Owners of in-ground pools want leaves and grit gone without vacuuming by hand. A consumer pool brand needs a wheeled pressure-side pool cleaner, driven only by water from the pool's booster pump, to sell under its own name. It roams floor and walls by itself, lifts dirt into a bag and stirs up what lies in corners.

The brand's own floating hose feeds it (12.7 mm bore, 19 mm outside, plain end). A valve in that hose pulls the cleaner backwards every few minutes. The cleaner must turn away from walls and right itself after tipping over.

It lives in chlorinated water, sand and full sun. Owners drop it on the paving and lift it by whatever comes to hand. They must empty the bag without tools, and change wheels, tyres and bearings with a screwdriver.

A contract moulder of plastic pool equipment will build 30,000 a year. Assembly is by hand, and the budget covers no more than 30 moulds.

| Target | Value |
|---|---|
| Water at the hose end | 2.4 to 3.4 bar, at most 45 l/min |
| Depth | 3 m |
| Largest debris | 30 mm |
| Speed | at least 0.25 m/s |
| Coverage | 50 m² pool in 3 hours |
| Length, without anything trailing | at most 520 mm |
| Width | at most 250 mm |
| Height in use, bag included | at most 700 mm |
| Dry mass, without feed hose | at most 3.2 kg |
| Bag load | 0.5 kg of wet leaves |
| Set down hard | 100 N on any one wheel |
| Lifted by wheel, bag or any other part | 40 N |
| Life | 5 seasons |
| Cost ex works | at most €45 |

## Design

**What the pool asks for**

There are three load cases. On the floor the cleaner must roll and suck. On a wall it must carry its own weight under water, about 5 N by estimate. On the paving it must survive 100 N on one wheel and 40 N of lifting. Pressure is plentiful but flow is not, so every jet has to earn its share.

**Three wheels, one standing alone**

Four wheels would fit the 250 mm width, but they rock on a curved floor, meet a wall square and cost another wheel, tyre, axle and pair of bearings. I use three: two on the right, 256 mm apart, and one on the left, 140 mm behind the front axle. The staggered wheels meet a wall askew, which should turn the cleaner away. The hose valve frees it from corners, so it needs no steering gear.

**One shaft drives two wheels**

Wheels of 180 mm at 30 rpm give π × 0.18 × 30/60 = 0.28 m/s. A small water turbine is happier near 450 rpm, so I need 15:1. An external gear pair of 10 and 150 teeth, module 1, puts the pinion 80 mm from the wheel's axis, where its 12 mm bar would strike the rim at 85 mm. An internal ring brings it in to 70 mm. One stainless shaft, with a pinion cut on each end, then lies between the front and left axles and turns both wheels the same way.

The turbine's 3.5 mm jet acts at 33 mm. At 2.4 bar its ideal force is 2 × 0.24 × 9.6 = 4.6 N, or 0.15 N m. After losses I count on 0.06 N m, which gives 0.9 N m at the wheels. Hauling 5.3 N, tail included, up a wall takes 5.3 × 0.091 = 0.48 N m. At stall I allow 0.12 N m. If one mesh takes it all, its teeth see 0.12/0.005 = 24 N.

**Passing the drive to the rear wheel**

The rear axle is 186 mm from the shaft, so gearing it means a chain or a gear train running in sand. Instead, an 85 mm idler wedges from below into the 74 mm gap between the right tyres. Its spring gives about 15 N on a 28 mm arm, so the idler rises with 15 × 28/78 = 5.4 N. The shallow wedge turns this into about 9 N on each tyre. At a friction of 0.3 that passes 2.8 N, far more than the lightly loaded rear wheel can use on the floor. This is the cheaper answer, and the cost target favours it.

**A clear way from floor to bag**

The mouth is 58 mm wide at the pan's underside and narrows to a 31.75 mm inlet. A 4 mm jet lifts the dirt. Standing in the middle of the throat, its 6.2 mm spout would leave less than 13 mm on either side. I put it in a flute of the tube's wall, so whatever passes the inlet passes the throat. Above it the bore widens to 46 mm at about 3° a side.

The flow climbs a duct at the bag's front, turns over a stitched divider and drops its dirt in a pocket behind. A plain sack would spill back down the tube when the pump stops.

**Sharing out the water**

The feed pipe plugs into a manifold with outlets for the turbine, the suction jet and a 3.5 mm thrust jet at the rear. The thrust jet swivels 30° each way in a ball socket. A sweep tail with a 3 mm jet branches off the feed pipe, and a screw throttles it.

At 3.4 bar the pipe is pushed out of its O-ring socket with 0.34 × 363 mm² = 123 N. Two 5 mm bayonet lugs hold it at about 3 MPa in shear, and a brace ties it to the suction tube. Two 8 × 12 mm hoses, 190 and 145 mm long, run from the manifold to the turbine and the suction jet. They sit on barbs under nylon clamps. There is no wiring.

**Staying upright and on the wall**

A float high at the rear rights the cleaner. It also lifts the tail end, so a 0.18 kg stainless ballast beside the rear axle keeps that wheel down, by an estimated 0.4 N. The float clicks into four positions 6 mm apart for trim. At 3 m its 3 mm wall sees 0.03 × 34.5/3 = 0.35 MPa.

**Materials and moulds**

At 30,000 a year nearly everything is injection moulded, with drafted walls of about 3 mm.

- Sunlit shells, suction tube and feed pipe are ASA. The hidden frame, manifold and turbine cover are ABS.
- Wheels, axles and turbine are acetal, which runs wet without grease. Tyres are TPU.
- The float is two HDPE halves, spin-welded.
- The shaft is turned and hobbed from 316, and the axle plates are stamped from it.

All three large wheels come from one mould. The rear one carries a tooth ring it never uses, which is cheaper than a second mould.

Bought parts are plastic ball bearings with stainless balls (6902 in the wheels, 6901 on the shaft), screws, nuts, a plain washer, the cross pin, O-rings, hoses, clamps and the feed-hose fitting. I use no shaft seals, since the bearings run flooded. Shields keep sand off the shaft's bearings, and guards off those of the two driven wheels.

**Putting it together, taking it apart**

1. The turbine is pinned to the shaft, which drops into the frame from above. Bearings go in from the sides, then the shields and the turbine cover.
2. Axles, ballast, spring and swing axle follow, then suction tube, nozzle, manifold and hoses.
3. The pan goes on from below, and lifts the swing axle's finger against its spring. The thrust jet goes in through the pan's rear window.
4. The idler goes on before the large wheels. Cover, feed pipe, float, tail and bag come last.

Each wheel comes off with one slotted screw and a washer. The bag opens and comes off by hook-and-loop tape.

**Check against the brief**

The model doesn't yet have the changes called for below: it still has the small bag pocket, a float with no lock, 304 springs, wheels of plain acetal, and the low pan and suction tube's foot.

- **Pressure:** the loads are worked at 2.4 and 3.4 bar; sealing to be tested. The feed hose's plain end fits by size, on a 12.7 mm barb under a nut that narrows from 21 to 17.5 mm; its grip belongs in the same test.
- **Flow, 45 l/min:** to be tested, and at risk. The four orifices total 38.9 mm². Without losses they pass 61 l/min at 3.4 bar, or 50 with the tail shut. The narrow barbs reduce this; if not enough, the jets must shrink.
- **Depth:** float stress is low; weld to be tested.
- **Debris, 30 mm:** met for leaves that lie flat, with about 31 mm clear from mouth to bag. Missed for stiff lumps, which cannot get under the pan, about 8 mm off the floor. The buyer must say whether those count before moulds are ordered; if so, the pan and the suction tube's foot, now at 24 mm, must both clear 30 mm, which costs suction.
- **Speed:** 0.28 m/s at 450 rpm; turbine speed to be tested.
- **Coverage:** 0.28 × 0.058 × 10,800 s = 175 m² swept, 3.5 times the pool. The random path is to be tested.
- **Walls, turning away and righting:** to be tested. The thrust jet must point at least 10° up to hold the rear wheel on a wall, and slippery tile wants the higher pressure: at 2.4 bar the jet pushes with 4.6 N at most, against the 5.3 N to be hauled, and the tyres must grip for the rest. If they slip, the thrust jet must grow and the others give up flow.
- **Length, 520 mm:** met, 463 mm with the float fully back.
- **Width, 250 mm:** met, 227 mm over the screws of the idler and the left wheel.
- **Height, 700 mm:** met, 616 mm.
- **Mass, 3.2 kg:** met, 2.8 kg.
- **Bag load:** missed. The pocket below the divider holds under 0.2 litre, so half a kilogram of leaves backs up over it. The pocket must grow to about 2 litres, for wet leaves at an estimated 0.25 kg per litre, and further if trials with them call for it. Its shape has to be worked out, since it must clear the feed hose beside it and stay within the width and height allowed. A bigger bag drags more.
- **100 N on a wheel:** the large wheels' axles see 100 × 31/248 = 12.5 MPa at the nearer frame screw; plastic bearings and drops are to be tested.
- **40 N of lifting:** missed at the float, which may slip off its arm at 20 to 40 N, by estimate, and drop the cleaner on a foot. It must be locked on. The lock has to be worked out: it must hold in all four positions, without a hole that lets water into the float or weakens its arm. Pulled outward by the idler, a swing axle with a 3.5 mm arm would see 40 × 70/49 = 57 MPa, about the yield of acetal. The arm is therefore 4.5 mm thick, which brings this to 40 × 70/81 = 35 MPa and leaves 1.5 mm to the rear tyre. Before release the swing axle on its pivot and the locked float must both be pulled past 40 N. Bag seams and the tail's barbs are to be tested.
- **Service:** met for wheels and tyres, with one screwdriver, and for the bag, with none. The bearings are a press fit; prising them out with a screwdriver is to be tested.
- **Moulds, 30:** met, 26, or 28 with the two forms for the bag.
- **Life:** to be tested. The gears are open to sand, sun and chlorine age the acetal wheels, and the two springs are 304, which may pit in chlorinated water. The springs must change to 316, and the wheels to a UV-stabilised grade.
- **Cost, €45:** not costed; parts, moulds and assembly time have still to be priced. The shared wheel mould, the friction idler and the lack of seals serve it.

design.py (build123d, millimetres) builds the pieces and their assembly, and ends with product, the parts list, where each made piece names the folder of its shop programs. Its other words: bodies: what moves as one, the first standing still; joins: how the copies of a body hold; joints: a tree, each at 0 in the pose drawn; holds_by: the pair that keeps a setting, or hand, or load; flexible: thin and springy; stops: copies that meet at the end of a range; couples: gears, screws, belts and cables; rolls: how it runs on the floor; springs: their two ends; order: each copy with the way it comes from, and how far; show: about six seconds of the product at work; along: threaded on before the wire is fixed; tube: a soft hose that may be pinched shut; in_place: wound, tied or threaded where it sits; yearly: how many are made in a year; spec: the ratings, loads, sizes and flows of such a product; turn: leaves its place by turning; drives: what moves each axis. Part 1 of 3:

FILE: design.py
import functools
import math
from itertools import accumulate

from build123d import *


DRAFT = 1
WALL = 3

# Axles and wheels
TYRE_D, TYRE_W, TYRE_LIP_R, TYRE_LIP = 180, 28, 81.5, 2.5
TREAD, TYRE_STRETCH = 2.9, 1.1  # the tyre is drawn as moulded; stretched over its rim, its radius is larger by this
AXLE_Z = TYRE_D / 2
WHEELBASE, TRACK, MID_Y = 256, 192, 28
FRONT_X, REAR_X = WHEELBASE / 2, -WHEELBASE / 2
RIGHT_Y, LEFT_Y = MID_Y - TRACK / 2, MID_Y + TRACK / 2
MODULE, PRESSURE_ANGLE, PINION_TEETH, RING_TEETH = 1, 25, 10, 150  # the pinion's full teeth come out of the 12 mm bar
PINION_PLAY, RING_PLAY = 0.1, 0.4  # backlash; the teeth run from 0.3 under to 0.5 over their centre distance
RING_TIP_R, RING_ROOT_R, RING_OUT_R, RING_W = 74.25, 76.55, 78.8, 11
GEAR_RATIO = RING_TEETH / PINION_TEETH
GEAR_CENTRES = MODULE * (RING_TEETH - PINION_TEETH) / 2
SHAFT_X = FRONT_X - GEAR_CENTRES
LEFT_X = SHAFT_X - GEAR_CENTRES
RIM_R, RIM_HALF, DISH_R, DISH_Z = TYRE_D / 2 - TREAD + TYRE_STRETCH, TYRE_W / 2 - TYRE_LIP, 70, 7
IDLER_D, IDLER_W = 85, 24
IDLER_Z, RUNNING_IDLER_Z = (AXLE_Z - math.sqrt((r + IDLER_D / 2) ** 2 - FRONT_X**2) for r in (TYRE_D / 2, RIM_R + TREAD))  # on the tyres as drawn, and as stretched
IDLER_Y = RIGHT_Y - TYRE_W / 2 + DISH_Z  # its face is flush with the tyres
HUB_D, HUB_END, HUB_SHOULDER_D, SEAT_GRIP = 33, -13.5, 25, 0.08
WHEEL_BEARING, OUTER_BEARING_Z, INNER_BEARING_Z = (15, 28, 7), -1, -13  # 6902: bore, outside, width
PETAL_HIGH, PETALS, IDLER_PETAL_SCALE = 0.8, 3, 0.6
LARGE_PETAL = [[(-65, -12), (-66, 5), (-61, 26), (-50, 43), (-40, 47), (-29, 42), (-19, 30), (-15, 19), (-18, 15)], [(-18, 15), (-33, 12), (-50, 3), (-65, -12)]]
SMALL_PETAL = [[(-18, 62), (-8, 65), (5, 65), (14, 61), (18, 50), (17, 38), (12, 33), (6, 36)], [(6, 36), (-6, 48), (-18, 62)]]
JOURNAL_D, JOURNAL_FLAT, JOURNAL_END, COLLAR_D, GUARD_D = 14.88, 14.4, 6.3, 18.5, 32  # a sliding seat for the standing rings; the mould parts on its two flats
WHEEL_THREAD, WHEEL_PITCH, WHEEL_THREAD_DEPTH, WHEEL_HOLE_DEPTH, LEAD_IN, TAP_RUN_OUT = 9.525, 25.4 / 16, 26, 32.5, 3, 3  # 3/8-16 UNC
WHEEL_SCREW_L, WHEEL_HEAD_D, WHEEL_HEAD_H, WHEEL_SLOT = 25.4, 22.2, 5.4, 2  # truss head, ASME B18.6.3
WASHER_D, WASHER_T = 27, 2.5
WHEEL_TURNS = {"front": 0, "rear": -6, "left": 0, "idler": 62}
SLOT_TURNS = {"front": 100, "rear": 20, "left": 0, "idler": 22}
FOOT_W, FOOT_H, FOOT_FROM, FOOT_TO, FOOT_HOLES = 13, 14, 16, 51, (31, 44.5)  # from the middle of the tyre inward
FOOT_GRIP, KEY_D, KEY_H = 0.02, 4, 3  # the screws draw the foot's drafted flanks into a seat of the frame, over a pin
PLATE_W, PLATE_L, PLATE_T = 13, 27, 1.52

# Shells. A level is its z; the right and left walls' y; the x of tail, nose, left front and left rear;
# and on the cover the x and depth of the diagonal ridge, and the depth of the valley in its front.
SEAM_Z, LIP_H, LIP_IN, COVER_WALL = 109, 2.5, 1.6, 2.6
TAIL_R, NOSE_R, LEFT_R, RIDGE_R, VALLEY_R = 16, 20, 22, 5, 50
SEAM = (SEAM_Z, -48, 104, -172, 153, 88, -60)
COVER_LEVELS = [
    (*SEAM, 104, 0.2, 0.2),
    (121, -47.5, 103.5, -171.5, 151, 87, -59.5, 98, 2, 1),
    (133, -47, 103, -171, 148, 81, -59, 90, 3.5, 2),
    (143, -46.5, 102, -170, 144.5, 73, -58, 82, 4.5, 3),
    (160, -45.5, 100, -167, 137, 63, -56, 66, 5, 4.5),
    (175, -44.5, 97, -161, 128.5, 55, -54, 51, 5, 5.5),
    (189, -43, 90, -150, 116, 46, -52, 38, 4, 6),
    (197, -40.5, 82, -141, 105, 39.5, -50, 30, 2.5, 6),
    (203, -37, 72, -131, 92, 33, -48, 25, 1, 5.5),
    (207, -31.5, 59, -119, 79, 27, -46, 22, 0.5, 4.5),
    (209, -24, 45, -106, 67, 22, -44, 20, 0.3, 3.5),
]
PAN_LEVELS = [
    (SEAM_Z + LIP_H, -48.1, 104.1, -172.2, 153.2, 88.2, -60.1),
    SEAM,
    (80, -47.2, 103.2, -169, 150, 86, -59),
    (62, -46.7, 102.7, -162, 143, 81, -58),
    (45, -46.2, 102.2, -145, 129, 72, -57),
    (28, -45.5, 101.5, -121, 108, 59, -55),
    (17, -44, 100, -102, 88, 46, -53),
    (11, -40, 96, -88, 72, 36, -51),
    (8, -33, 89, -75, 57, 27, -49),
]
TOP_Z, BOTTOM_Z = COVER_LEVELS[-1][0], PAN_LEVELS[-1][0]
LABELS = [(38, -16, 48, 13), (-77, -19, 42, 8)]  # x, y, length, width
KEYHOLE_D, KEYHOLE_W = 56, 25
COAMING_X, COAMING_H = (-76, -37), 4  # a lip along the keyhole's left side
COVER_SCREW_X, COVER_SEAT_Z, WELL_D = 25, 200, 11.5
MOUTH_D, MOUTH_Z, SOCKET_H = 58, 24, 8
PAN_POSTS = [(-48, -26), (76, 30), (18, 72)]
DRAINS, DRAIN_D = [(-30, 62), (28, 22)], 8
POST_D, WINDOW_HALF, JET_WINDOW, JET_WINDOW_Y = 11.5, 12, (42, 43), -6

# Frame
DECK_Z, FRAME_TOP, FRAME_GAP, FRAME_HALF = AXLE_Z - FOOT_H / 2, 104, 1.2, 71
UNDER_DECK = DECK_Z - WALL
PAD_HALF, BOSS_D, BOSS_L, SEAT_RIB_T, RIB_H = FRAME_HALF + 1, 10, 13, 2.6, 10
FRAME_END, BAY_FRONT, BRIDGE_X, BRIDGE_Z = -139, -72, -97, 74
BAYS = [(BAY_FRONT, 120, -12, 12.5), (BAY_FRONT, 20, -12, 33), (-118, 50, -5, 40), (FRAME_END, 50, -60, 60)]  # room for the manifold and its jet: front, length, right, left
AIR_HOLES = [(32, 42, 20), (-48, 44, 18), (97, 14, 18)]  # x, y, diameter
DECK_RIBS = [  # from, to, depth
    ((-72, -41.3), (44, -41.3), 12),
    ((-138, -13.7), (-31, -13.7), 24),
    ((-69.8, -42), (-69.8, 70), 16),
    ((-73, 61), (94, 61), 16),
    ((BRIDGE_X, -37), (BRIDGE_X, 37), 26),
    *[((LEFT_X + x, 29), (LEFT_X + x, 98), 11) for x in (-10.5, 10.5)],
    *[((REAR_X + x, -42), (REAR_X + x, -13), 8) for x in (-8.8, 8.8)],
    ((FRONT_X - 10.5, -42), (FRONT_X - 10.5, 12), 10),
]
BALLAST_AT, BALLAST_D, BALLAST_L, BALLAST_THREAD = (-104, -25.5), 28, 38, 12  # it just keeps the rear wheel down against the float, so that the jets can take the cleaner up a wall and the float rights it

# Turbine and shaft
SHAFT_D, SHAFT_L, PINION_L, NECK_D, NECK_L = 12, 194, 11, 7.4, 9  # its ends stand 3 mm clear of the wheels' webs
SHAFT_BEARING, SEAT_DEPTH = (12, 24, 6), 6.8  # 6901
TURBINE_D, TURBINE_W, TURBINE_Y, TURBINE_HUB_D, VANES, VANE_ROOT_R = 76, 17, -20, 18, 18, 26
CASE_R, CASE_W, CASE_WALL, JET_ARM = 40, 21, 2.5, 33
PIN_D, PIN_L, SPACER_D, SPACER_BORE, END_PLAY = 3, 18, 15, 12.4, 0.3
SHIELD_D, SHIELD_T, SHIELD_ARM, SHIELD_EYE_D = 28, 2.5, 22, 12
HOOD_SCREWS = [(108, TURBINE_Y), (34, 1)]
SEAT_HALF, SHAFT_SLOT, SEAT_BLOCK_L, POCKET_H = PAD_HALF - SEAT_DEPTH, 16.5, 10, 6
TURBINE_BACK = TURBINE_Y - TURBINE_W / 2
PIN_Y = TURBINE_BACK + TURBINE_W - PIN_D / 2 - 0.1
ELBOW_X, ELBOW_LEG_D, ELBOW_FROM, ELBOW_TO, TURBINE_JET_D = 18.5, 8, 5.5, 13.5, 3.5

# Swing axle
PIVOT_X, PIVOT_Z, PIVOT_D, PIVOT_HOLE, PIVOT_END_Y, SWING_RANGE, SWING_RISE = -78, 62, 9, 12.5, -53.2, 8, 3
PIVOT_FLOAT = 1  # the eye is slotted this far each way from where the idler meets both stretched tyres
EYE_X = math.hypot(PIVOT_X, PIVOT_Z - IDLER_Z) - math.hypot(PIVOT_X, PIVOT_Z - RUNNING_IDLER_Z)
ARM_Y, ARM_T, ARM_R, FINGER_X, FINGER_Y, FINGER_W, FINGER_T, FINGER_ROOM = -48, 4.5, 13, -106, -38.5, 15, 3.7, 11
LOCK_WASHER_D, LOCK_WASHER_T = 15.9, 1.2
SWING_SPRING = dict(wire=0.9, outer=8, active_coils=7, free_length=21.5, fitted_length=16.5)
FINGER_Z = UNDER_DECK - SWING_SPRING["fitted_length"]

# Water path
TUBE_X, INLET_D, TUBE_D, TUBE_TOP = LEFT_X, 31.75, 52, 269
BEAD_Z, BEAD_H = 262.5, 1.5  # the bag's cuff is drawn shut under this bead
THROAT_D, THROAT_Z, FLARE_FROM, FLARE_TO, TUBE_EAR_Y = 37, 40, 70, 205, 33
NOZZLE_Z, NOZZLE_PAD_Y, NOZZLE_SCREW_X, NOZZLE_Y, NOZZLE_D, VENTURI_JET_D, SPOUT_D, SPOUT_H = 56, 25.5, 21.5, 19, 10, 4, 6.2, 8
FLUTE_Y, FLUTE_R, FLUTE_FOOT = 12, 9.2, 49  # the jet stands in a flute of the wall, so that all that passes the inlet passes the throat
PIPE_X, PIPE_D, PIPE_FOOT, PIPE_TOP, PIPE_BORE = -82, 21.3, 106, 305, 12.9  # 1/2 inch pipe size
PIPE_SEAL_Z, PIPE_GROOVE_D, PIPE_GROOVE_W = 113, 18.3, 2.7  # for O-ring 18 x 2
SOCKET_R, LUG_Z, LUG_D, LUG_TURN = 14.2, 122.5, 5, 45  # a bayonet holds the pipe down against the water's pressure
BRACE_Z, BRACE_H, BRACE_T, BRACE_SCREW_X, BRACE_SCREW_PITCH = 229, 26, 3.5, -45, 14
PIPE_RIB, PIPE_RIB_FOOT = 6, 210
FEED_THREAD, FEED_SOCKET_L, SLEEVE_L = (17.15, 25.4 / 18), 12, 15  # 3/8 NPT
FITTING_THREAD_L, FITTING_AF, FITTING_HEX_H, FITTING_NECK_L, FITTING_BORE = 10, 24, 5, 8, 9.5
FEED_BORE, FEED_BARB_L, HOSE_NUT_D, HOSE_NUT_L, HOSE_NUT_BORE, HOSE_NUT_PITCH, HOSE_NUT_GRIP = 12.7, 17, 27, 19, 21, 2, 17.5  # for the 1/2 x 3/4 inch feed hose
MANIFOLD_D, MANIFOLD_FOOT, MANIFOLD_TOP, TURBINE_PORT_Z = 18, 49, 134, 96
MANIFOLD_SCREWS = [(PIPE_X, -22.5), (PIPE_X + 21, 0)]
HOSE_BORE, HOSE_D, HOSE_BEND, BARB_L, BARB_BORE, CLAMP_W = 8, 12, 22, 16, 5.2, 7  # 5/16 inch hose
PORT_Y, ELBOW_PORT, NOZZLE_FLANGE_T = 12, 7, 2.5  # where the barbs begin
ELBOW_Z = AXLE_Z + JET_ARM
TURBINE_HOSE = [(PIPE_X, PORT_Y, TURBINE_PORT_Z), (PIPE_X, 54, TURBINE_PORT_Z), (ELBOW_X, 49, ELBOW_Z), (ELBOW_X, TURBINE_Y + ELBOW_PORT, ELBOW_Z)]  # 190 long
VENTURI_HOSE = [(PIPE_X, PORT_Y, NOZZLE_Z), (PIPE_X, 37, NOZZLE_Z), (TUBE_X, 148, NOZZLE_Z), (TUBE_X, NOZZLE_PAD_Y + NOZZLE_FLANGE_T, NOZZLE_Z)]  # 145 long
VENTURI_BEND = 30  # its loop is wide enough not to kink
JET_X, JET_Z, BALL_D, BALL_FLAT, JET_L, JET_SCREW_Z, JET_RANGE, JET_TIP_D, THRUST_JET_D = -126, 82, 16, 7.85, 27, 15, 30, 6.4, 3.5
JET_SOCKET_D, JET_SOCKET_DEPTH, JET_SEAL_DEPTH, RETAINER_D, RETAINER_T = 17, 5.2, 4.35, 23, 3.6

# Float
FLOAT_X, FLOAT_Z, FLOAT_D, FLOAT_L, FLOAT_WALL, FLOAT_FULLNESS = -169, 281.5, 69, 128, 3, 2.15
FLOAT_ARM_D, FLOAT_SOCKET_L, DIMPLE_D = 12, 42, 16
WELD_R, WELD_BITE, WELD_DEPTH, WELD_LEAD = 32.8, 0.2, 3, 1.5  # a shear joint for spin welding: the nose's lip is larger than the tail's bore by the bite a side
PRONG_L, PRONG_GAP, FLOAT_PLAY = 16, 2.2, 0.1  # the arm slides in the float's socket, and its end is split into two springy prongs
CATCH_DEPTH, CATCH_W, CATCH_FLAT, CATCH_RAMP, FLOAT_GROOVE = 37.5, 4, 1, 25, 0.3  # a catch on each prong, ramped both ways, clicks into a groove of the socket
FLOAT_SETTINGS = (6, 0, -6, -12)  # the grooves let the float be slid forward or back, to trim the cleaner

# Sweep tail
OUTLET_Z, OUTLET_D, OUTLET_END, THROTTLE_X, THROTTLE_BOSS, THROTTLE_DEPTH = 231.5, 12, -114, -104, 12.5, 3.5
THROTTLE_SPRING = dict(wire=0.8, outer=7.5, active_coils=5, free_length=13.5, fitted_length=9)
TAIL_D, TAIL_RIBS, TAIL_RIB_R = 14, 10, 2.8
# corners of its run with their bend radii
TAIL_RUN = [((OUTLET_END, 0, OUTLET_Z), 0), ((-175, 0, OUTLET_Z), 47), ((-197, 35, 18), 55), ((-205, 245, 18), 60), ((80, 193, 19), 80),
            ((193, 169, 19), 50), ((278, -6, 19), 30), ((213, -79, 22), 40), ((166, -111, 26), 0)]
RING_PLACES = [(1, 104), (2, 96), (3, 112), (3, 240), (4, 56), (5, 94), (6, 55)]  # leg of the run, and how far along it
WEAR_RING_D, WEAR_RING_BORE, WEAR_RING_W, RING_ROOM = 30.5, 14.6, 11, 12
TAIL_COLLAR_D, TAIL_COLLAR_L = 20, 24
SCRUBBER_D, SCRUBBER_L, GUARD_TUBE_D, GUARD_TUBE_L, TAIL_JET_D, TIP_BARB_L = 46, 68, 19, 50, 3, 26

# The flow rises in a duct at its front, turns over the stitched divider, and drops its dirt in the pocket behind, whose hem opens on hook-and-loop tape.
CUFF_Z, CUFF_H, CUFF_T, CUFF_NOTCH, CUFF_NOTCH_H = 211, 51, 3, 26, 32  # above the notch for the brace, 19 mm of band go right round, under the tube's bead
BAG_TURN, BAG_LAP, TOP_SEAM, CLOTH, HEM_T, HEM_W, HEM_FROM, HEM_TO = 210, 6, 10, 0.5, 1, 14, 290, 602
CUFF_SEAM = BAG_TURN - 180  # cuff and neck open at the front seam, to pass over the bead
CUFF_R, CUFF_TOP = TUBE_D / 2 - 0.3, CUFF_Z + CUFF_H  # its flap draws it tight
NECK_R = CUFF_R + CUFF_T
# A row is its height; how far back lie the front edge, the duct's front, the divider's two sides, the pocket's back and the rear edge;
# how far a panel stands out over duct, divider, pocket and hem; and how round the duct is.
BAG_ROWS = [
    *[(z, -33, -NECK_R, NECK_R, 31, 33, 35, NECK_R, 0, 0, 0, 1) for z in (CUFF_TOP - BAG_LAP, TUBE_TOP)],
    (290, -36, -31, 37, 41, 45, 54, 28, 0, 0.5, 0.5, 0.85),
    (306, -40, -34, 40, 46, 52, 66, 27, 0, 2, HEM_T, 0.75),
    (352, -46, -38, 42, 52, 75, 89, 27, 0, 9, HEM_T, 0.65),
    (395, -47, -39, 41, 54, 92, 106, 27, 0, 15, HEM_T, 0.6),
    (460, -45, -36, 41, 56, 110, 124, 27, 0, 22, HEM_T, 0.6),
    (488, -43, -33, 41, 57, 116, 130, 27, 2, 24, HEM_T, 0.6),
    (520, -41, -25, 45, 57, 121, 135, 26, 22, 26, HEM_T, 0.6),
    (550, -40, -15, 50, 60, 125, 139, 23, 24, 25, HEM_T, 0.6),
    (578, -39, 0, 56, 66, 125, 139, 15, 17, 17, HEM_T, 0.6),
    (594, -38, 12, 62, 72, 125, 139, 7, 8, 8, HEM_T, 0.6),
    (606, -38, 24, 68, 78, 125, 139, 0, 0, 0, 0, 0.6),
]
FLAP_FROM, FLAP_SWEEP, FLAP_H = -21, 83, CUFF_H - BAG_LAP
TAB_L, TAB_H, TAB_T, TAB_R, TAB_UP = 14, 14, 1, CUFF_R + CUFF_T, 3

# Stainless pan-head screws: diameter, pitch (negative: it cuts its own thread), head diameter, head height, length
SCREW_10_32 = (4.83, 25.4 / 32, 9.5, 3.3, 22.2)
SHORT_10_32 = (*SCREW_10_32[:4], 12.7)
TAPPING_10 = (4.83, -25.4 / 16, 9.5, 3.3, 12.7)
TAPPING_6 = (3.5, -25.4 / 20, 6.9, 2.5, 12.7)
PILOT_10, CLEAR_10, PILOT_6, CLEAR_6, PILOT_DEPTH = 3.8, 5.4, 2.8, 4, 11.5
NUT_AF, NUT_H = 9.5, 3.2

# Worked out from the sizes above
SHORT_TUBE_L = TURBINE_BACK - (MID_Y - SEAT_HALF) - END_PLAY
LONG_TUBE_L = MID_Y + SEAT_HALF - (TURBINE_BACK + TURBINE_W) - END_PLAY
SWING_COLLAR = ARM_Y - IDLER_Y + INNER_BEARING_Z
BRACE_SCREWS = (BRACE_Z - BRACE_SCREW_PITCH / 2, BRACE_Z + BRACE_SCREW_PITCH / 2)
JET_SCREWS = (JET_Z - JET_SCREW_Z, JET_Z + JET_SCREW_Z)
TUBE_FOOT = MOUTH_Z + 0.4
DECK_SCREWS = [*HOOD_SCREWS, (TUBE_X, -TUBE_EAR_Y), (TUBE_X, TUBE_EAR_Y), *MANIFOLD_SCREWS]
FLOAT_NOSE = FLOAT_L / 2 - 0.5
FLOAT_ARM_L = PIPE_X - FLOAT_X - FLOAT_NOSE - max(FLOAT_SETTINGS) + FLOAT_SOCKET_L - 1
AXLE_PLACES = [Pos(FRONT_X, RIGHT_Y, AXLE_Z), Pos(LEFT_X, LEFT_Y, AXLE_Z) * Rot(0, 0, 180), Pos(REAR_X, RIGHT_Y, AXLE_Z)]

UP, DOWN, FORWARD, BACK, LEFT, RIGHT = (0, 0, 1), (0, 0, -1), (1, 0, 0), (-1, 0, 0), (0, 1, 0), (0, -1, 0)
ACROSS = Rot(90, 0, 0)  # turns z to the right
STANDING = (Align.CENTER, Align.CENTER, Align.MIN)


def slope(length, degrees=DRAFT):
    """How far a drafted face leans over that length."""
    return length * math.tan(math.radians(degrees))


def polar(radius, degrees):
    return radius * math.cos(math.radians(degrees)), radius * math.sin(math.radians(degrees))


def belt_normal(a, b):
    """The outward direction, in radians, of the straight that touches circle a and then circle b."""
    return math.atan2(b[1] - a[1], b[0] - a[0]) - math.acos((a[2] - b[2]) / math.dist(a[:2], b[:2]))


def contour(circles):
    """A flat face whose edge runs like a belt, anticlockwise, round circles (x, y, r); a negative r is a hollow."""
    normals = [belt_normal(a, b) for a, b in zip(circles, circles[1:] + circles[:1])]
    on = lambda c, a: Vector(c[0] + c[2] * math.cos(a), c[1] + c[2] * math.sin(a))
    edges = []
    for k, c in enumerate(circles):
        a, b = normals[k - 1], normals[k]
        turn = (b - a) % math.tau if c[2] > 0 else -((a - b) % math.tau)
        edges += [Edge.make_three_point_arc(on(c, a), on(c, a + turn / 2), on(c, b)), Edge.make_line(on(c, b), on(circles[(k + 1) % len(circles)], b))]
    return Face(Wire(edges))


def half_section(points, plane=Plane.XZ):
    """The half section of a round piece, from (radius, height) corners; a third number rounds that corner."""
    face = Face(Wire.make_polygon([p[:2] for p in points]))
    for p in points:
        if len(p) > 2:
            face = face.fillet_2d(p[2], [face.vertices().sort_by_distance((*p[:2], 0))[0]])
    return plane * face


def corners(level, inset=0):
    """The corner circles of a shell's level, drawn in by inset."""
    _, right, left, tail, nose, left_front, left_rear, *relief = level
    ridge_x, ridge, valley = relief or (0, 0, 0)
    drawn_in = right - SEAM[1] if relief else 0  # the cover's corners tighten toward its crown
    tail_r, nose_r = TAIL_R - 0.25 * drawn_in, NOSE_R - 0.45 * drawn_in
    rear, front = (tail + tail_r, right + tail_r, tail_r), (nose - nose_r, right + ridge + nose_r, nose_r)
    shoulder, heel = (left_front - LEFT_R, left - LEFT_R, LEFT_R), (left_rear + LEFT_R, left - LEFT_R, LEFT_R)
    circles = [rear, front, shoulder, heel]
    if relief:
        middle, out = (Vector(front[:2]) + Vector(shoulder[:2])) / 2, math.degrees(belt_normal(front, shoulder))
        hollow = middle + Vector(polar((nose_r + LEFT_R) / 2 - valley + VALLEY_R, out))
        step = [(ridge_x - RIDGE_R, right + RIDGE_R, RIDGE_R), (ridge_x + RIDGE_R, right + ridge - RIDGE_R, -RIDGE_R)]
        circles = [rear, *step, front, (hollow.X, hollow.Y, -VALLEY_R), shoulder, heel]
    return [(x, y, r - inset) for x, y, r in circles]


def evenly(levels, count):
    """Levels at even steps, on curves that pass through the given ones and never overshoot them."""
    steps = [math.hypot(b[0] - a[0], 0.6 * max(abs(v - u) for u, v in zip(a[1:7], b[1:7]))) for a, b in zip(levels, levels[1:])]
    rates = [[(v - u) / h for u, v in zip(a, b)] for a, b, h in zip(levels, levels[1:], steps)]
    slopes = [rates[0], *([2 * p * q / (p + q) if p * q > 0 else 0 for p, q in zip(a, b)] for a, b in zip(rates, rates[1:])), rates[-1]]
    starts, out = [0, *accumulate(steps)], []
    for i in range(count):
        s = starts[-1] * i / (count - 1)
        k = max(n for n in range(len(steps)) if starts[n] <= s)
        t, h = (s - starts[k]) / steps[k], steps[k]
        out.append([(1 + 2 * t) * (1 - t) ** 2 * a + t * (1 - t) ** 2 * h * p + t * t * (3 - 2 * t) * b + t * t * (t - 1) * h * q
                    for a, b, p, q in zip(levels[k], levels[k + 1], slopes[k], slopes[k + 1])])
    return out


def shell_sections(levels, wall=0, count=16):
    """The sections of a shell from its rim to its crown; with a wall, those of the room inside, which runs past the rim."""
    rows = evenly(levels, count)
    if wall:
        fine, way = evenly(levels, 800), math.copysign(1, levels[-1][0] - levels[0][0])
        rim, crown = levels[0][0], levels[-1][0]
        for row in rows:
            z = row[0] = rim - way + (row[0] - rim) / (crown - rim) * (crown - rim + way - way * wall)
            near = [f for f in fine if abs(f[0] - z) <= wall + 1e-9] or fine[:1]
            for i, out in zip(range(1, 7), (-1, 1, -1, 1, 1, -1)):
                row[i] = out * (wall + min(out * f[i] - math.sqrt(max(wall**2 - (f[0] - z) ** 2, 0)) for f in near))
        for i in range(1, 7):
            rows[0][i] += 0.1 * (rows[0][i] - rows[1][i])
    return [Pos(0, 0, row[0]) * contour(corners(row, wall)) for row in rows]


def gear_flank(teeth, radius, play):
    """Half the angle of an involute tooth at that radius; play is taken off its thickness."""
    pressure, pitch_r = math.radians(PRESSURE_ANGLE), MODULE * teeth / 2
    involute = lambda a: math.tan(a) - a
    thickness = MODULE * math.pi / 2 - play
    return math.degrees(thickness / (2 * pitch_r) + involute(pressure) - involute(math.acos(min(pitch_r * math.cos(pressure) / radius, 1))))


def petals(size=1):
    """The three large and three small petals of a wheel's swirl."""
    faces = [Face(Wire([Edge.make_spline([Vector(p) * size for p in run]) for run in petal])) for petal in (LARGE_PETAL, SMALL_PETAL)]
    return Sketch([Rot(0, 0, 360 * k / PETALS) * f for f in faces for k in range(PETALS)])


def hub_section():
    """A wheel's hub, with a seat for a bearing at each end and a shoulder between them."""
    seat, top, shoulder = (WHEEL_BEARING[1] - SEAT_GRIP) / 2, INNER_BEARING_Z + WHEEL_BEARING[2], HUB_SHOULDER_D / 2
    return half_section([(seat + 0.5, DISH_Z), (seat, DISH_Z - 0.5), (seat, OUTER_BEARING_Z), (shoulder + 0.05, OUTER_BEARING_Z), (shoulder, top), (seat, top), (seat, HUB_END + 0.5),
                         (seat + 0.5, HUB_END), (HUB_D / 2, HUB_END), (HUB_D / 2 + slope(DISH_Z - HUB_END, 0.6), DISH_Z)])


def barb(start):
    """Corners of a barb for the 8 mm hoses, from start to its tip on the axis."""
    r = HOSE_BORE / 2 + 0.2  # it stretches the hose
    return [(r, start), (r, start + BARB_L - 6), (r + 0.45, start + BARB_L - 6), (r - 0.7, start + BARB_L), (0, start + BARB_L)]


def core_pin(d, tip, mouth):
    """Corners of a cored bore of diameter d at its tip, which opens toward its mouth."""
    return [(0, tip), (d / 2, tip), (d / 2 + slope(abs(mouth - tip), 0.6), mouth), (0, mouth)]


def pilot_hole(d, depth):
    """Corners of a cored hole for a tapping screw, d wide at half its depth, its mouth at 0."""
    return core_pin(d - slope(depth, 0.6), depth, 0)


def along(origin, way):
    """A plane for a half section whose height runs that way from origin, and the axis to revolve it about."""
    across = Vector(0, 0, -1) if abs(way[2]) < 0.5 else Vector(1, 0, 0)
    return Plane(origin, across, across.cross(Vector(way))), Axis(origin, way)


def round_feature(points, origin, way):
    """The section and axis of a round feature, to be revolved."""
    plane, axis = along(origin, way)
    return half_section(points, plane), axis


def notch(x0, x1, floor, top=SEAM_Z + 5):
    """Corners of a window that is open at the top, with the draft of a shut-off."""
    lean = slope(top - floor, 3)
    return [(x0, floor), (x1, floor), (x1 + lean, top), (x0 - lean, top)]


def pan_windows():
    """Openings in the pan's side walls for axles, shields and swing axle, as (face, way to extrude it)."""
    axle = lambda x: notch(x - WINDOW_HALF + 2, x + WINDOW_HALF - 2, DECK_Z - 1)
    reach, eye, floor = SHIELD_D / 2 + 2, SHIELD_ARM + SHIELD_EYE_D / 2 + 1, AXLE_Z - SHIELD_D / 2 - 2.5
    swing, rear = notch(FINGER_X - FINGER_W / 2 - 3, PIVOT_X + WINDOW_HALF - 1, PIVOT_Z - WINDOW_HALF), axle(REAR_X)
    ledge = FINGER_Z - FINGER_T - slope(PIVOT_X - FINGER_X + FINGER_W / 2, SWING_RISE)  # it stops the swing axle when the wheels are off
    finger = (swing[0][0], ledge)
    stepped = [rear[0], (finger[0] - slope(rear[0][1] - ledge, 3), rear[0][1]), finger, (PIVOT_X - WINDOW_HALF - 1, ledge), (PIVOT_X - WINDOW_HALF, swing[0][1]), *swing[1:3], rear[3]]
    right, left = [axle(FRONT_X), notch(SHAFT_X - reach, SHAFT_X + eye, floor), stepped], [axle(LEFT_X), notch(SHAFT_X - eye, SHAFT_X + reach, floor)]
    return [(half_section(w, Plane.XZ.offset(-MID_Y - side * (FRAME_HALF - 10))), (0, side, 0)) for side, windows in ((-1, right), (1, left)) for w in windows]


def float_flank(wall, stop):
    """Points on the float's meridian from its waist to the radius stop, wall below its skin."""
    a, b = FLOAT_L / 2 - wall, FLOAT_D / 2 - wall
    last = math.acos((stop / b) ** (FLOAT_FULLNESS / 2))
    turns = [last * k / 10 for k in range(11)]
    points = [(b * math.cos(t) ** (2 / FLOAT_FULLNESS), a * math.sin(t) ** (2 / FLOAT_FULLNESS)) for t in turns]
    return [(r - slope(z) * (r - stop) / (b - stop), z) for r, z in points]


def float_taper(depth):
    """The radius of the float's socket at that depth."""
    return FLOAT_ARM_D / 2 - slope(depth, 0.6)


def float_catch(radius, height, depth, room=0):
    """Corners (radius, depth) of a catch on the float's arm, or with room of a groove in the socket."""
    crest = CATCH_FLAT / 2 + room
    foot = crest + height / slope(1, CATCH_RAMP)
    return [(radius, depth - foot), (radius + height, depth - crest), (radius + height, depth + crest), (radius, depth + foot)]


def prong_gap():
    """The outline, seen from above, of the upright slit in the float arm's end."""
    r = PRONG_GAP / 2
    return Pos(-FLOAT_ARM_L, 0, FLOAT_Z) * contour([(PRONG_L - r, 0, r), (0, 0, r + slope(PRONG_L))])


def bag_profile(row, skin):
    """The edges across a bag panel at that row, from the front edge to the rear: those of its inside, or with skin those of its outside."""
    z, front, duct_from, duct_to, pocket_from, pocket_to, rear, duct, divider, pocket, hem, fullness = row
    point = lambda x, out: Vector(x, z, out + skin)

    def bulge(start, end, crest, full):
        (x0, low0), (x1, low1), wider = start, end, skin * full / 2
        middle, half = (x0 + x1) / 2, (x1 - x0) / 2 + wider
        flank = lambda low, way: [point(middle + way * half, low), point(middle + way * half * (0.6 + 0.4 * full), low + 0.552 * full * (crest - low)),
                                  point(middle + way * half * 0.552 * (0.6 + 0.4 * full), crest), point(middle, crest)]
        return [Edge.make_bezier(*flank(low0, -1)), Edge.make_bezier(*flank(low1, 1)[::-1])]

    ahead, behind = bulge((duct_from, 0), (duct_to, divider), duct, fullness), bulge((pocket_from, divider), (pocket_to, hem), pocket, 0.6)
    return [Edge.make_line(point(front, 0), ahead[0] @ 0), *ahead, Edge.make_line(ahead[1] @ 1, behind[0] @ 0), *behind, Edge.make_line(behind[1] @ 1, point(rear, hem))]


def bag_rows():
    return evenly(BAG_ROWS, 56)


def hem_outline():
    """The corners of a hook-and-loop tape, which follows the bag's rear edge."""
    edge = [(row[6], row[0]) for row in bag_rows() if HEM_FROM <= row[0] <= HEM_TO]
    return [(x - HEM_W + 1, z) for x, z in edge[::-1]] + edge


def hose_path(run):
    """A hose's centre line: straights between the corners of run, joined by arcs of their radii."""
    points, edges, at = [Vector(p) for p, _ in run], [], Vector(run[0][0])
    for a, b, c, (_, radius) in zip(points, points[1:], points[2:], run[1:]):
        into, out = (b - a).normalized(), (c - b).normalized()
        lead = radius * math.tan(math.radians(into.get_angle(out)) / 2)
        edges += [Edge.make_line(at, b - into * lead), Edge.make_tangent_arc(b - into * lead, into, b + out * lead)]
        at = b + out * lead
    return Wire([*edges, Edge.make_line(at, points[-1])])


def on_tail(leg, distance):
    """The place on a straight leg of the tail, with z toward its tip; a negative leg counts from the tip."""
    a, b = Vector(TAIL_RUN[leg][0]), Vector(TAIL_RUN[leg + 1][0])
    way = (b - a).normalized()
    return Location(Plane((b if leg < 0 else a) + way * distance, z_dir=way))


# Shells and frame


def make_top_cover():
    with BuildPart() as cover:
        loft(shell_sections(COVER_LEVELS))
        with BuildSketch(Plane.XY.offset(TOP_Z - 1.5)):  # raised label frames
            for x, y, length, width in LABELS:
                with Locations((x, y)):
                    RectangleRounded(length, width, 2)
        extrude(amount=2.4)
        with BuildSketch(Plane.XY.offset(TOP_Z + 0.3)):
            for x, y, length, width in LABELS:
                with Locations((x, y)):
                    RectangleRounded(length - 2.8, width - 2.8, 0.8)
        extrude(amount=1, mode=Mode.SUBTRACT)
        loft(shell_sections(COVER_LEVELS, COVER_WALL), mode=Mode.SUBTRACT)
        extrude(Pos(0, 0, SEAM_Z - 1) * contour(corners(SEAM, LIP_IN - 0.25)), LIP_H + 1.3, mode=Mode.SUBTRACT)  # rebate for the pan's lip
        with Locations((COVER_SCREW_X, 0, COVER_SEAT_Z - COVER_WALL)):  # well for its screw
            Cone(WELL_D / 2 + 2, WELL_D / 2 + 2.2, TOP_Z + 0.9 - COVER_SEAT_Z + COVER_WALL, align=STANDING)
            Cylinder(CLEAR_10 / 2, WALL, align=STANDING, mode=Mode.SUBTRACT)
        with Locations((COVER_SCREW_X, 0, COVER_SEAT_Z)):
            Cone(WELL_D / 2, WELL_D / 2 + 0.3, 15, align=STANDING, mode=Mode.SUBTRACT)
        with BuildSketch(Plane.XY.offset(TOP_Z - 1)):  # lip beside the brace
            with Locations((sum(COAMING_X) / 2, KEYHOLE_W / 2 + 1.9)):
                SlotOverall(COAMING_X[1] - COAMING_X[0], 2.6)
        extrude(amount=COAMING_H + 1, taper=3)
        with BuildSketch(Plane.XY.offset(TOP_Z + 2)):  # keyhole for vacuum tube, brace and feed pipe
            with Locations((TUBE_X, 0)):
                Circle(KEYHOLE_D / 2 + 0.3)
            with Locations(((TUBE_X + PIPE_X) / 2, 0)):
                SlotCenterToCenter(TUBE_X - PIPE_X, KEYHOLE_W + 0.6)
        extrude(amount=-16, taper=DRAFT, mode=Mode.SUBTRACT)
    return cover.part


def make_bottom_pan():
    socket, mouth = THROAT_D / 2 + 0.2, MOUTH_D / 2
    with BuildPart() as pan:
        loft(shell_sections(PAN_LEVELS))
        with BuildPart(mode=Mode.SUBTRACT):  # the room inside, less the screw posts and the mouth
            loft(shell_sections(PAN_LEVELS, WALL))
            with Locations(*PAN_POSTS):
                Cone(POST_D / 2 + 2.4 + slope(UNDER_DECK), POST_D / 2 + 2.4, UNDER_DECK, align=STANDING, mode=Mode.SUBTRACT)
            revolve(*round_feature([(0, 0), (mouth + 4.2 + BOTTOM_Z * 0.9, 0), (socket + 2.6, MOUTH_Z - 4), (socket + 2.4, MOUTH_Z + SOCKET_H), (0, MOUTH_Z + SOCKET_H)],
                                   (TUBE_X, 0, 0), UP), mode=Mode.SUBTRACT)
        with Locations(*PAN_POSTS):
            Cone(POST_D / 2 + slope(UNDER_DECK), POST_D / 2, UNDER_DECK - WALL, align=STANDING, mode=Mode.SUBTRACT)
            Cylinder(CLEAR_10 / 2, AXLE_Z, align=STANDING, mode=Mode.SUBTRACT)
        revolve(*round_feature([(0, 0), (mouth + BOTTOM_Z * 1.1, 0), (INLET_D / 2 + 0.5, MOUTH_Z - 4, 3), (INLET_D / 2 + 0.1, MOUTH_Z), (socket, MOUTH_Z),
                                (socket + 0.15, MOUTH_Z + SOCKET_H - 0.8), (socket + 1, MOUTH_Z + SOCKET_H + 0.1), (0, MOUTH_Z + SOCKET_H + 0.1)], (TUBE_X, 0, 0), UP), mode=Mode.SUBTRACT)
        with Locations(*DRAINS):
            Cylinder(DRAIN_D / 2, BOTTOM_Z + 2 * WALL, align=STANDING, mode=Mode.SUBTRACT)
        with BuildSketch(Plane.XY.offset(SEAM_Z)):  # lip that centres the cover
            Rectangle(2 * WHEELBASE, 2 * WHEELBASE)
            add(contour(corners(SEAM, LIP_IN)), mode=Mode.SUBTRACT)
        extrude(amount=2 * LIP_H, mode=Mode.SUBTRACT)
        for face, way in pan_windows():
            extrude(face, 18, way, mode=Mode.SUBTRACT)
        with BuildSketch(Plane.YZ.offset(JET_X - 45)):  # window for the thrust jet
            with Locations((JET_WINDOW_Y, JET_Z)):
                RectangleRounded(JET_WINDOW[0] + 1.5, JET_WINDOW[1] + 1.5, 10)
        extrude(amount=58, taper=DRAFT, mode=Mode.SUBTRACT)
    return pan.part


def seat_block():
    """A bearing seat of the frame with the boss for its shield's screw, about the shaft's middle, on the right wall."""
    r, low, inner = SHAFT_BEARING[1] / 2 + WALL, UNDER_DECK - AXLE_Z + 1, SEAT_BLOCK_L - PAD_HALF
    with BuildPart() as block:
        with BuildSketch(Plane.XZ.offset(PAD_HALF)):
            for x, radius in ((0, r), (SHIELD_ARM, BOSS_D / 2)):
                with Locations((x, 0)):
                    Circle(radius)
                Polygon((x - radius - 0.3, low), (x + radius + 0.3, low), (x + radius - 0.1, 0), (x - radius + 0.1, 0), align=None)
        extrude(amount=-SEAT_BLOCK_L)
        with BuildSketch(Plane.YZ):
            Polygon((inner, low), (inner - slope(40), low + 40), (0, low + 40), (0, low - 40), (inner - slope(40), low - 40), align=None)
        extrude(amount=40, both=True, mode=Mode.SUBTRACT)
    return block.part


def boss_pocket():
    """The mouth of the pocket that cores out the boss for a shield's screw from under the deck."""
    with BuildSketch(Plane.XY.offset(UNDER_DECK - AXLE_Z), mode=Mode.PRIVATE) as mouth:
        with Locations((SHIELD_ARM - 1, SEAT_BLOCK_L / 2 - PAD_HALF + 0.5)):
            RectangleRounded(7, 4.4, 1)
    return mouth.sketch.face()


def deck_rib(start, end, depth):
    """A rib under the deck, with sloping ends."""
    way, length = (Vector(end) - Vector(start)).normalized(), math.dist(start, end)
    level = lambda down, t: Face(Wire.make_polygon([(x, y, -down) for x, y in ((0.6 * down, -t), (length - 0.6 * down, -t), (length - 0.6 * down, t), (0.6 * down, t))]))
    return Plane((*start, UNDER_DECK), way, UP) * Solid.make_loft([level(0, 1.4).outer_wire(), level(depth, 1.4 - slope(depth)).outer_wire()])


def make_frame():
    level, inset, height = PAN_LEVELS[2], WALL + FRAME_GAP, FRAME_TOP - UNDER_DECK
    ring = lambda z, more: Pos(0, 0, z) * contour(corners(level, inset + more))
    side, shaft = MID_Y - FRAME_HALF, Pos(SHAFT_X, MID_Y, AXLE_Z)
    with BuildPart() as frame:
        loft([ring(UNDER_DECK, 0), ring(FRAME_TOP, slope(height))])  # a tray
        loft([ring(DECK_Z, WALL), ring(FRAME_TOP + 1, WALL - slope(height, 0.6))], mode=Mode.SUBTRACT)
        with Locations((FRAME_END, side, DECK_Z)):  # the right wall ends at the rear axle
            Box(FOOT_W, 2 * WALL + 1, height, align=STANDING, mode=Mode.SUBTRACT)
        for place in AXLE_PLACES:  # a seat for each axle's foot
            seat, floor = FOOT_W / 2 - FOOT_GRIP, -FOOT_H / 2
            with BuildSketch(Plane(place).offset(floor)):
                with Locations((0, (TRACK / 2 - FRAME_HALF + 0.5 + FOOT_TO) / 2)):
                    Rectangle(FOOT_W + 2 * SEAT_RIB_T, FOOT_TO - TRACK / 2 + FRAME_HALF - 0.5)
            extrude(amount=FOOT_H / 2 + 1, taper=DRAFT)
            flank = [(seat - slope(-floor), floor), (seat, 0), (seat + 0.7, 1), (seat + 1.4, FOOT_H + 2)]
            extrude(place * half_section(flank + [(-x, z) for x, z in flank[::-1]], Plane.XZ.offset(-FOOT_FROM)), FOOT_TO - FOOT_FROM + 0.5, place.y_axis.direction, mode=Mode.SUBTRACT)
            with Locations(*[place * Pos(0, y, 0) for y in FOOT_HOLES]):
                Cylinder(CLEAR_10 / 2, 2 * FOOT_H, mode=Mode.SUBTRACT)
            revolve(*round_feature([(0, 0), (KEY_D / 2, 0), (KEY_D / 2 - 0.05, KEY_H - 0.5), (KEY_D / 2 - 0.5, KEY_H), (0, KEY_H)], (place * Pos(0, sum(FOOT_HOLES) / 2, floor)).position, UP))
        for turn in (0, 180):
            add(shaft * Rot(0, 0, turn) * seat_block())
        with BuildPart():  # lower half of the turbine's case
            with BuildSketch(Plane.XY.offset(UNDER_DECK)):
                with Locations((SHAFT_X, TURBINE_Y)):
                    Rectangle(3 * CASE_R, CASE_W + 2 * CASE_WALL)
            extrude(amount=-CASE_R, taper=0.6)
            with Locations(shaft * ACROSS):
                Cylinder(CASE_R + CASE_WALL, TRACK, mode=Mode.INTERSECT)
        with BuildPart(mode=Mode.SUBTRACT):
            with BuildSketch(Plane.XY.offset(DECK_Z)):
                with Locations((SHAFT_X, TURBINE_Y)):
                    Rectangle(3 * CASE_R, CASE_W)
            extrude(amount=-CASE_R, taper=0.6)
            with Locations(shaft * ACROSS):
                Cylinder(CASE_R, TRACK, mode=Mode.INTERSECT)
        with BuildSketch(Plane.XY.offset(AXLE_Z - CASE_R + 8)):  # its exhaust
            with Locations((SHAFT_X, TURBINE_Y)):
                RectangleRounded(CASE_R, CASE_W - 6, 3)
        extrude(amount=-12, taper=DRAFT, mode=Mode.SUBTRACT)
        with BuildSketch(Plane.XY.offset(UNDER_DECK)):
            with Locations(*DECK_SCREWS):
                Circle(BOSS_D / 2)
        extrude(amount=-RIB_H, taper=DRAFT)
        add([deck_rib(*rib) for rib in DECK_RIBS])
        with Locations(*[(x, y, DECK_Z) for x, y in PAN_POSTS]):
            Cone(BOSS_D / 2, BOSS_D / 2 - slope(RIB_H), RIB_H, align=STANDING)
        for places, z, way in ((DECK_SCREWS, DECK_Z, DOWN), (PAN_POSTS, UNDER_DECK, UP)):
            for x, y in places:
                revolve(*round_feature(pilot_hole(PILOT_10, PILOT_DEPTH), (x, y, z), way), mode=Mode.SUBTRACT)
        with BuildPart():  # hanger for the swing axle
            with BuildSketch(Plane.XY.offset(UNDER_DECK)):
                with Locations((PIVOT_X, side + 1.8)):
                    Rectangle(30, 3.4)
            extrude(amount=-30, taper=0.6)
            extrude(Plane.XZ * contour([(PIVOT_X, PIVOT_Z, 8.5), (PIVOT_X, AXLE_Z, 11)]), TRACK / 2, mode=Mode.INTERSECT)
        gusset = loft([Pos(PIVOT_X, side + 2, z) * Face(Wire.make_polygon([(-t, 0), (t, 0), (t, y), (-t, y)])) for z, y, t in ((UNDER_DECK, 14, 1.2), (PIVOT_Z - 3, 2, 0.8))], mode=Mode.PRIVATE)
        with GridLocations(PIVOT_D - 2, 0, 2, 1):
            add(gusset)
        end = PIVOT_END_Y
        revolve(*round_feature([(0, -side - 1), (7.5, -side - 1), (7.5, -side + 1), (PIVOT_D / 2, -side + 1), (PIVOT_D / 2 - 0.09, -end - 0.4), (PIVOT_D / 2 - 0.5, -end), (0, -end)],
                               (PIVOT_X, 0, PIVOT_Z), RIGHT))
        revolve(*round_feature(pilot_hole(PILOT_6, PIVOT_HOLE), (PIVOT_X, end, PIVOT_Z), LEFT), mode=Mode.SUBTRACT)
        stop = FINGER_Z + (PIVOT_X - FINGER_X + 2.2) * math.sin(math.radians(SWING_RANGE))
        grip = SWING_SPRING["outer"] / 2 - SWING_SPRING["wire"] + 0.03  # a pin stops the swing and guides the spring; its root holds the end coil
        revolve(*round_feature([(0, 0), (grip, 0), (grip - 0.02, 1.5), (2.5, 2.5), (2.2, UNDER_DECK - stop), (0, UNDER_DECK - stop)], (FINGER_X, FINGER_Y, UNDER_DECK), DOWN))
        with BuildSketch(Plane.XZ.offset(-MID_Y)):  # the shaft drops in from above
            with Locations((SHAFT_X, AXLE_Z)):
                Circle(SHAFT_SLOT / 2)
                Polygon(*notch(-SHAFT_SLOT / 2 - 0.1, SHAFT_SLOT / 2 + 0.1, 0, 20), align=None)
        extrude(amount=PAD_HALF + 1, both=True, mode=Mode.SUBTRACT)
        seat = (SHAFT_BEARING[1] - SEAT_GRIP) / 2
        for way in (1, -1):
            revolve(*round_feature([(0, SEAT_HALF), (seat, SEAT_HALF), (seat, PAD_HALF - 0.5), (seat + 0.6, PAD_HALF + 0.1), (0, PAD_HALF + 0.1)], shaft.position, (0, way, 0)), mode=Mode.SUBTRACT)
            with Locations(Pos(SHAFT_X - way * SHIELD_ARM, MID_Y + way * (PAD_HALF - SEAT_BLOCK_L / 2), AXLE_Z) * ACROSS):
                Cylinder(PILOT_10 / 2, SEAT_BLOCK_L + 1, mode=Mode.SUBTRACT)
            extrude(shaft * Rot(0, 0, 90 + 90 * way) * boss_pocket(), POCKET_H, UP, taper=DRAFT, mode=Mode.SUBTRACT)
        with BuildSketch(Plane.XY.offset(UNDER_DECK)):  # openings for the vacuum tube, and for air to leave
            with Locations((TUBE_X, 0)):
                Circle(THROAT_D / 2 + 2.5)
            with Locations((TUBE_X, NOZZLE_PAD_Y / 2)):
                RectangleRounded(2 * NOZZLE_SCREW_X + 11, NOZZLE_PAD_Y + 4, 3)
            for x, y, d in (*AIR_HOLES, (*BALLAST_AT, CLEAR_10)):
                with Locations((x, y)):
                    Circle(d / 2)
        extrude(amount=WALL, mode=Mode.SUBTRACT)
        for (front, length, right, left), floor in zip(BAYS, (BRIDGE_Z, *[UNDER_DECK] * 3)):  # a rib bridges the first under the jet's outlet
            with BuildSketch(Plane.XY.offset(FRAME_TOP + 1)):
                with Locations((front + 0.45 - length / 2, (right + left) / 2)):
                    RectangleRounded(length, left - right + 0.9, 5)
            extrude(amount=floor - FRAME_TOP - 1, taper=DRAFT, mode=Mode.SUBTRACT)
    return frame.part


def make_ballast():
    thread, core = SHORT_10_32[0] / 2, (SHORT_10_32[0] - SHORT_10_32[1]) / 2
    with BuildPart() as ballast:
        Cylinder(BALLAST_D / 2, BALLAST_L, align=STANDING)
        revolve(half_section([(0, 0), (thread, 0), (thread, BALLAST_THREAD), (core, BALLAST_THREAD), (core, BALLAST_THREAD + 2), (0, BALLAST_THREAD + 2 + 0.6 * core)]), Axis.Z, mode=Mode.SUBTRACT)
    return ballast.part


# Turbine and shaft


def hood_body(wall):
    """The half drum over the turbine, wall outside of its room, about the shaft."""
    r, base = CASE_R + wall, DECK_Z - AXLE_Z
    with BuildPart() as drum:
        with BuildSketch(Plane.XZ):
            with BuildLine():
                ThreePointArc(polar(r, 2), (0, r), polar(r, 178))
                Polyline(polar(r, 178), (-r - 0.25, base), (r + 0.25, base), polar(r, 2))
            make_face()
        extrude(amount=CASE_W, both=True)
        with BuildSketch(Plane.XY.offset(base)):
            Rectangle(3 * r, CASE_W + 2 * wall)
        extrude(amount=r - base + 1, taper=0.6, mode=Mode.INTERSECT)
    return drum.part


def shaft_notch():
    """The arch in the hood's sides that the shaft tubes pass under."""
    return Plane.XZ * contour([(0, 0, SHAFT_SLOT / 2), (0, -20, SHAFT_SLOT / 2 + slope(20, 3))])

def make_turbine_cover():
    base, face = DECK_Z - AXLE_Z, SHAFT_X - ELBOW_X - ELBOW_FROM
    ears = [(x - SHAFT_X, y - TURBINE_Y) for x, y in HOOD_SCREWS]
    with BuildPart() as hood:
        add(hood_body(CASE_WALL))
        with BuildSketch(Plane.XY.offset(base)):
            for (x, y), turn in zip(ears, (0, 90)):
                with Locations(Pos(x, y) * Rot(0, 0, turn) * Pos(-7, 0)):
                    SlotCenterToCenter(14, 12)
        extrude(amount=WALL)
        revolve(*round_feature([(0, 10), (ELBOW_LEG_D / 2 + 2.6, 10), (ELBOW_LEG_D / 2 + 2.2, face), (0, face)], (0, 0, JET_ARM), BACK))  # socket for the elbow
        add(hood_body(0), mode=Mode.SUBTRACT)
        revolve(*round_feature(core_pin(ELBOW_LEG_D - 0.1, 12, face + 0.1), (0, 0, JET_ARM), BACK), mode=Mode.SUBTRACT)
        extrude(shaft_notch(), CASE_W, both=True, mode=Mode.SUBTRACT)
        with Locations(*[(x, y, base) for x, y in ears]):
            Cylinder(CLEAR_10 / 2, 2 * WALL + 1, mode=Mode.SUBTRACT)
    return hood.part


def make_turbine_elbow():
    leg = ELBOW_LEG_D / 2
    with BuildPart() as elbow:
        revolve(*round_feature([(0, -5), (5.2, -5, 2.5), (5.2, ELBOW_PORT), *barb(ELBOW_PORT)], (0, 0, 0), LEFT))
        revolve(*round_feature([(0, 0), (leg + 0.9, 0), (leg + 0.9, ELBOW_FROM), (leg + 0.12, ELBOW_FROM), (leg + 0.04, ELBOW_TO - 0.6), (leg - 0.6, ELBOW_TO), (0, ELBOW_TO)], (0, 0, 0), FORWARD))
        revolve(*round_feature(core_pin(BARB_BORE - 0.3, -2.4, ELBOW_PORT + BARB_L), (0, 0, 0), LEFT), mode=Mode.SUBTRACT)
        with Locations(Rot(0, 90, 0)):
            Cone(TURBINE_JET_D / 2, TURBINE_JET_D / 2 + slope(ELBOW_TO, 0.6), ELBOW_TO, align=STANDING, mode=Mode.SUBTRACT)
    return elbow.part


def make_turbine():
    tip, bore, disc = TURBINE_D / 2, SHAFT_D / 2 + 0.05, CASE_WALL
    lean = slope(TURBINE_W, 0.6)
    with BuildPart() as turbine:
        revolve(half_section([(bore + 0.4, 0), (tip, 0), (tip, disc), (VANE_ROOT_R, disc), (VANE_ROOT_R - lean, TURBINE_W), (VANE_ROOT_R - 2 + lean, TURBINE_W), (VANE_ROOT_R - 2, disc, 0.8),
                              (TURBINE_HUB_D / 2 + lean, disc, 0.8), (TURBINE_HUB_D / 2, TURBINE_W), (bore + lean, TURBINE_W), (bore, 0.4)]), Axis.Z)
        with BuildSketch(Plane.XY.offset(disc)):  # vanes, hollow toward the jet
            with PolarLocations(0, VANES):
                SlotArc(Edge.make_three_point_arc((VANE_ROOT_R - 0.9, 0), (JET_ARM - 2, 1.8), (tip - 1.2, -2.5)), 1.7)
        extrude(amount=TURBINE_W - disc, taper=0.6)
        with Locations((0, 0, TURBINE_W - PIN_D - 0.1)):  # the cross pin drives it through this slot
            Box(PIN_D + 0.1, TURBINE_HUB_D + 2, 2 * PIN_D, align=STANDING, mode=Mode.SUBTRACT)
    return turbine.part


def make_drive_shaft():
    root, tip = MODULE * (PINION_TEETH / 2 - 1.25), SHAFT_D / 2 + 0.1
    base = MODULE * PINION_TEETH / 2 * math.cos(math.radians(PRESSURE_ANGLE))
    side = lambda r, way: polar(r, way * (180 / PINION_TEETH - gear_flank(PINION_TEETH, r, PINION_PLAY)))
    with BuildPart() as shaft:
        Cylinder(SHAFT_D / 2, SHAFT_L)
        chamfer(shaft.edges().filter_by(GeomType.CIRCLE), 0.5)
        with BuildSketch() as gap:
            with BuildLine():
                for way in (1, -1):
                    ThreePointArc(side(base, way), side((base + tip) / 2, way), side(tip, way))
                Polyline(side(base, 1), side(root + 0.2, 1), (root, 0.2), (root, -0.2), side(root + 0.2, -1), side(base, -1))
                Polyline(side(tip, 1), (tip + 1, 0), side(tip, -1))
            make_face()
        gaps = Sketch([Rot(0, 0, 360 * (k + 0.5) / PINION_TEETH) * gap.face() for k in range(PINION_TEETH)])
        for start in (-SHAFT_L / 2, SHAFT_L / 2 - PINION_L):  # a pinion is cut on each end
            extrude(Pos(0, 0, start) * gaps, PINION_L, UP, mode=Mode.SUBTRACT)
        near, far = SHAFT_L / 2 - PINION_L - NECK_L, SHAFT_L / 2 - PINION_L
        for way in (UP, DOWN):  # necks in which the hob runs out
            revolve(*round_feature([(NECK_D / 2, near), (SHAFT_D, near), (SHAFT_D, far), (NECK_D / 2, far)], (0, 0, 0), way), mode=Mode.SUBTRACT)
        with Locations(Pos(0, 0, PIN_Y - MID_Y) * ACROSS):
            Cylinder(PIN_D / 2, SHAFT_D + 1, mode=Mode.SUBTRACT)
    return shaft.part


def plain_ring(bore, outside, length):
    with BuildPart() as ring:
        with BuildSketch():
            Circle(outside / 2)
            Circle(bore / 2, mode=Mode.SUBTRACT)
        extrude(amount=length)
    return ring.part


def make_short_shaft_tube():
    return plain_ring(SPACER_BORE, SPACER_D, SHORT_TUBE_L)


def make_long_shaft_tube():
    return plain_ring(SPACER_BORE, SPACER_D, LONG_TUBE_L)


def make_shaft_shield():
    bore, seat = SHAFT_D / 2 + 0.4, SHAFT_BEARING[1] / 2
    with BuildPart() as shield:
        extrude(contour([(0, 0, SHIELD_D / 2), (SHIELD_ARM, 0, SHIELD_EYE_D / 2)]), SHIELD_T)
        revolve(half_section([(bore, SHIELD_T), (bore + 2.2, SHIELD_T), (bore + 1.6, SHIELD_T + 3), (bore, SHIELD_T + 3)]), Axis.Z)
        spigot = SHAFT_BEARING[2] - SEAT_DEPTH + 0.15  # it keeps the bearing's outer ring in its seat
        revolve(half_section([(seat - 1.6, spigot), (seat - 0.15, spigot), (seat - 0.15, 0), (seat - 1.6, 0)]), Axis.Z)
        Cone(bore, bore + 0.1, SHIELD_T + 3, align=STANDING, mode=Mode.SUBTRACT)
        with Locations((SHIELD_ARM, 0)):
            Cylinder(CLEAR_10 / 2, SHIELD_T, align=STANDING, mode=Mode.SUBTRACT)
    return shield.part


# Wheels and axles. A wheel's z points outward from the middle of its tyre.


def make_large_wheel():
    floor, lean, rim = DISH_Z - WALL, slope(2 * RIM_HALF, 0.6), RIM_R - WALL
    end, ease = floor - RING_W, slope(RING_W, 0.6) / 2
    with BuildPart() as wheel:
        revolve(half_section([(HUB_D / 2 - 1, DISH_Z), (DISH_R + 4, DISH_Z, 12), (TYRE_LIP_R - 0.6, RIM_HALF), (RIM_R - lean, RIM_HALF, 1), (RIM_R, -RIM_HALF), (rim + 0.2, -RIM_HALF),
                              (rim - 0.2, DISH_Z + 0.8), (RING_OUT_R + 0.2, DISH_Z), (RING_OUT_R, end), (RING_TIP_R - 1, end), (RING_TIP_R - 1, floor), (HUB_D / 2 - 1, floor)]), Axis.Z)
        with BuildSketch(Plane.XY.offset(end)):  # the internal tooth ring, true at half its width
            Polygon(*[polar(r + ease, 360 * k / RING_TEETH + way * gear_flank(RING_TEETH, r, -RING_PLAY - ease)) for k in range(RING_TEETH)
                      for r, way in ((RING_TIP_R, -1), (RING_ROOT_R, -1), (RING_ROOT_R, 1), (RING_TIP_R, 1))], align=None)
        extrude(amount=RING_W, taper=0.6, mode=Mode.SUBTRACT)
        revolve(hub_section(), Axis.Z)
        gusset = loft([Pos(0, 0, z) * Face(Wire.make_polygon([(HUB_D / 2 - 1, -t), (x, -t), (x, t), (HUB_D / 2 - 1, t)])) for z, x, t in ((floor, 36, 0.95), (HUB_END + 4, HUB_D / 2 + 1, 0.7))], mode=Mode.PRIVATE)
        with PolarLocations(0, 2 * PETALS):
            add(gusset)
        extrude(Pos(0, 0, DISH_Z) * petals(), PETAL_HIGH, UP)
    return wheel.part


def make_tyre():
    outer, half = TYRE_D / 2, TYRE_W / 2
    with BuildPart() as tyre:
        revolve(half_section([(TYRE_LIP_R, -half, 1), (outer, -half, 2), (outer, half, 2), (TYRE_LIP_R, half, 1), (TYRE_LIP_R, RIM_HALF), (outer - TREAD, RIM_HALF, 0.8), (outer - TREAD, -RIM_HALF), (TYRE_LIP_R, -RIM_HALF)]), Axis.Z)
    return tyre.part


def make_idler_wheel():
    r, end, lean = IDLER_D / 2, DISH_Z - IDLER_W, slope(IDLER_W, 0.6)
    with BuildPart() as idler:
        revolve(half_section([(HUB_D / 2 - 1, DISH_Z), (r, DISH_Z, 1.5), (r + lean, end), (r - WALL + lean, end), (r - WALL, DISH_Z - WALL, 1), (HUB_D / 2 - 1, DISH_Z - WALL)]), Axis.Z)
        revolve(hub_section(), Axis.Z)
        with BuildSketch(Plane.XY.offset(DISH_Z)):
            add(petals(IDLER_PETAL_SCALE))
            Circle(HUB_D / 2 - 0.5, mode=Mode.SUBTRACT)
        extrude(amount=PETAL_HIGH, dir=UP)
    return idler.part


def journal(start):
    """Corners of an axle's journal, from the collar at start to its end, in a wheel's z."""
    return [(COLLAR_D / 2, start), (JOURNAL_D / 2, start), (JOURNAL_D / 2, start + JOURNAL_END - INNER_BEARING_Z - 0.6), (JOURNAL_D / 2 - 0.5, start + JOURNAL_END - INNER_BEARING_Z), (0, start + JOURNAL_END - INNER_BEARING_Z)]


def journal_flats(start):
    """What is left off both sides of a journal that begins at start, in a wheel's z."""
    return [Solid.make_box(1, 6, JOURNAL_END - INNER_BEARING_Z, Plane((x, -3, start))) for x in (JOURNAL_FLAT / 2, -JOURNAL_FLAT / 2 - 1)]
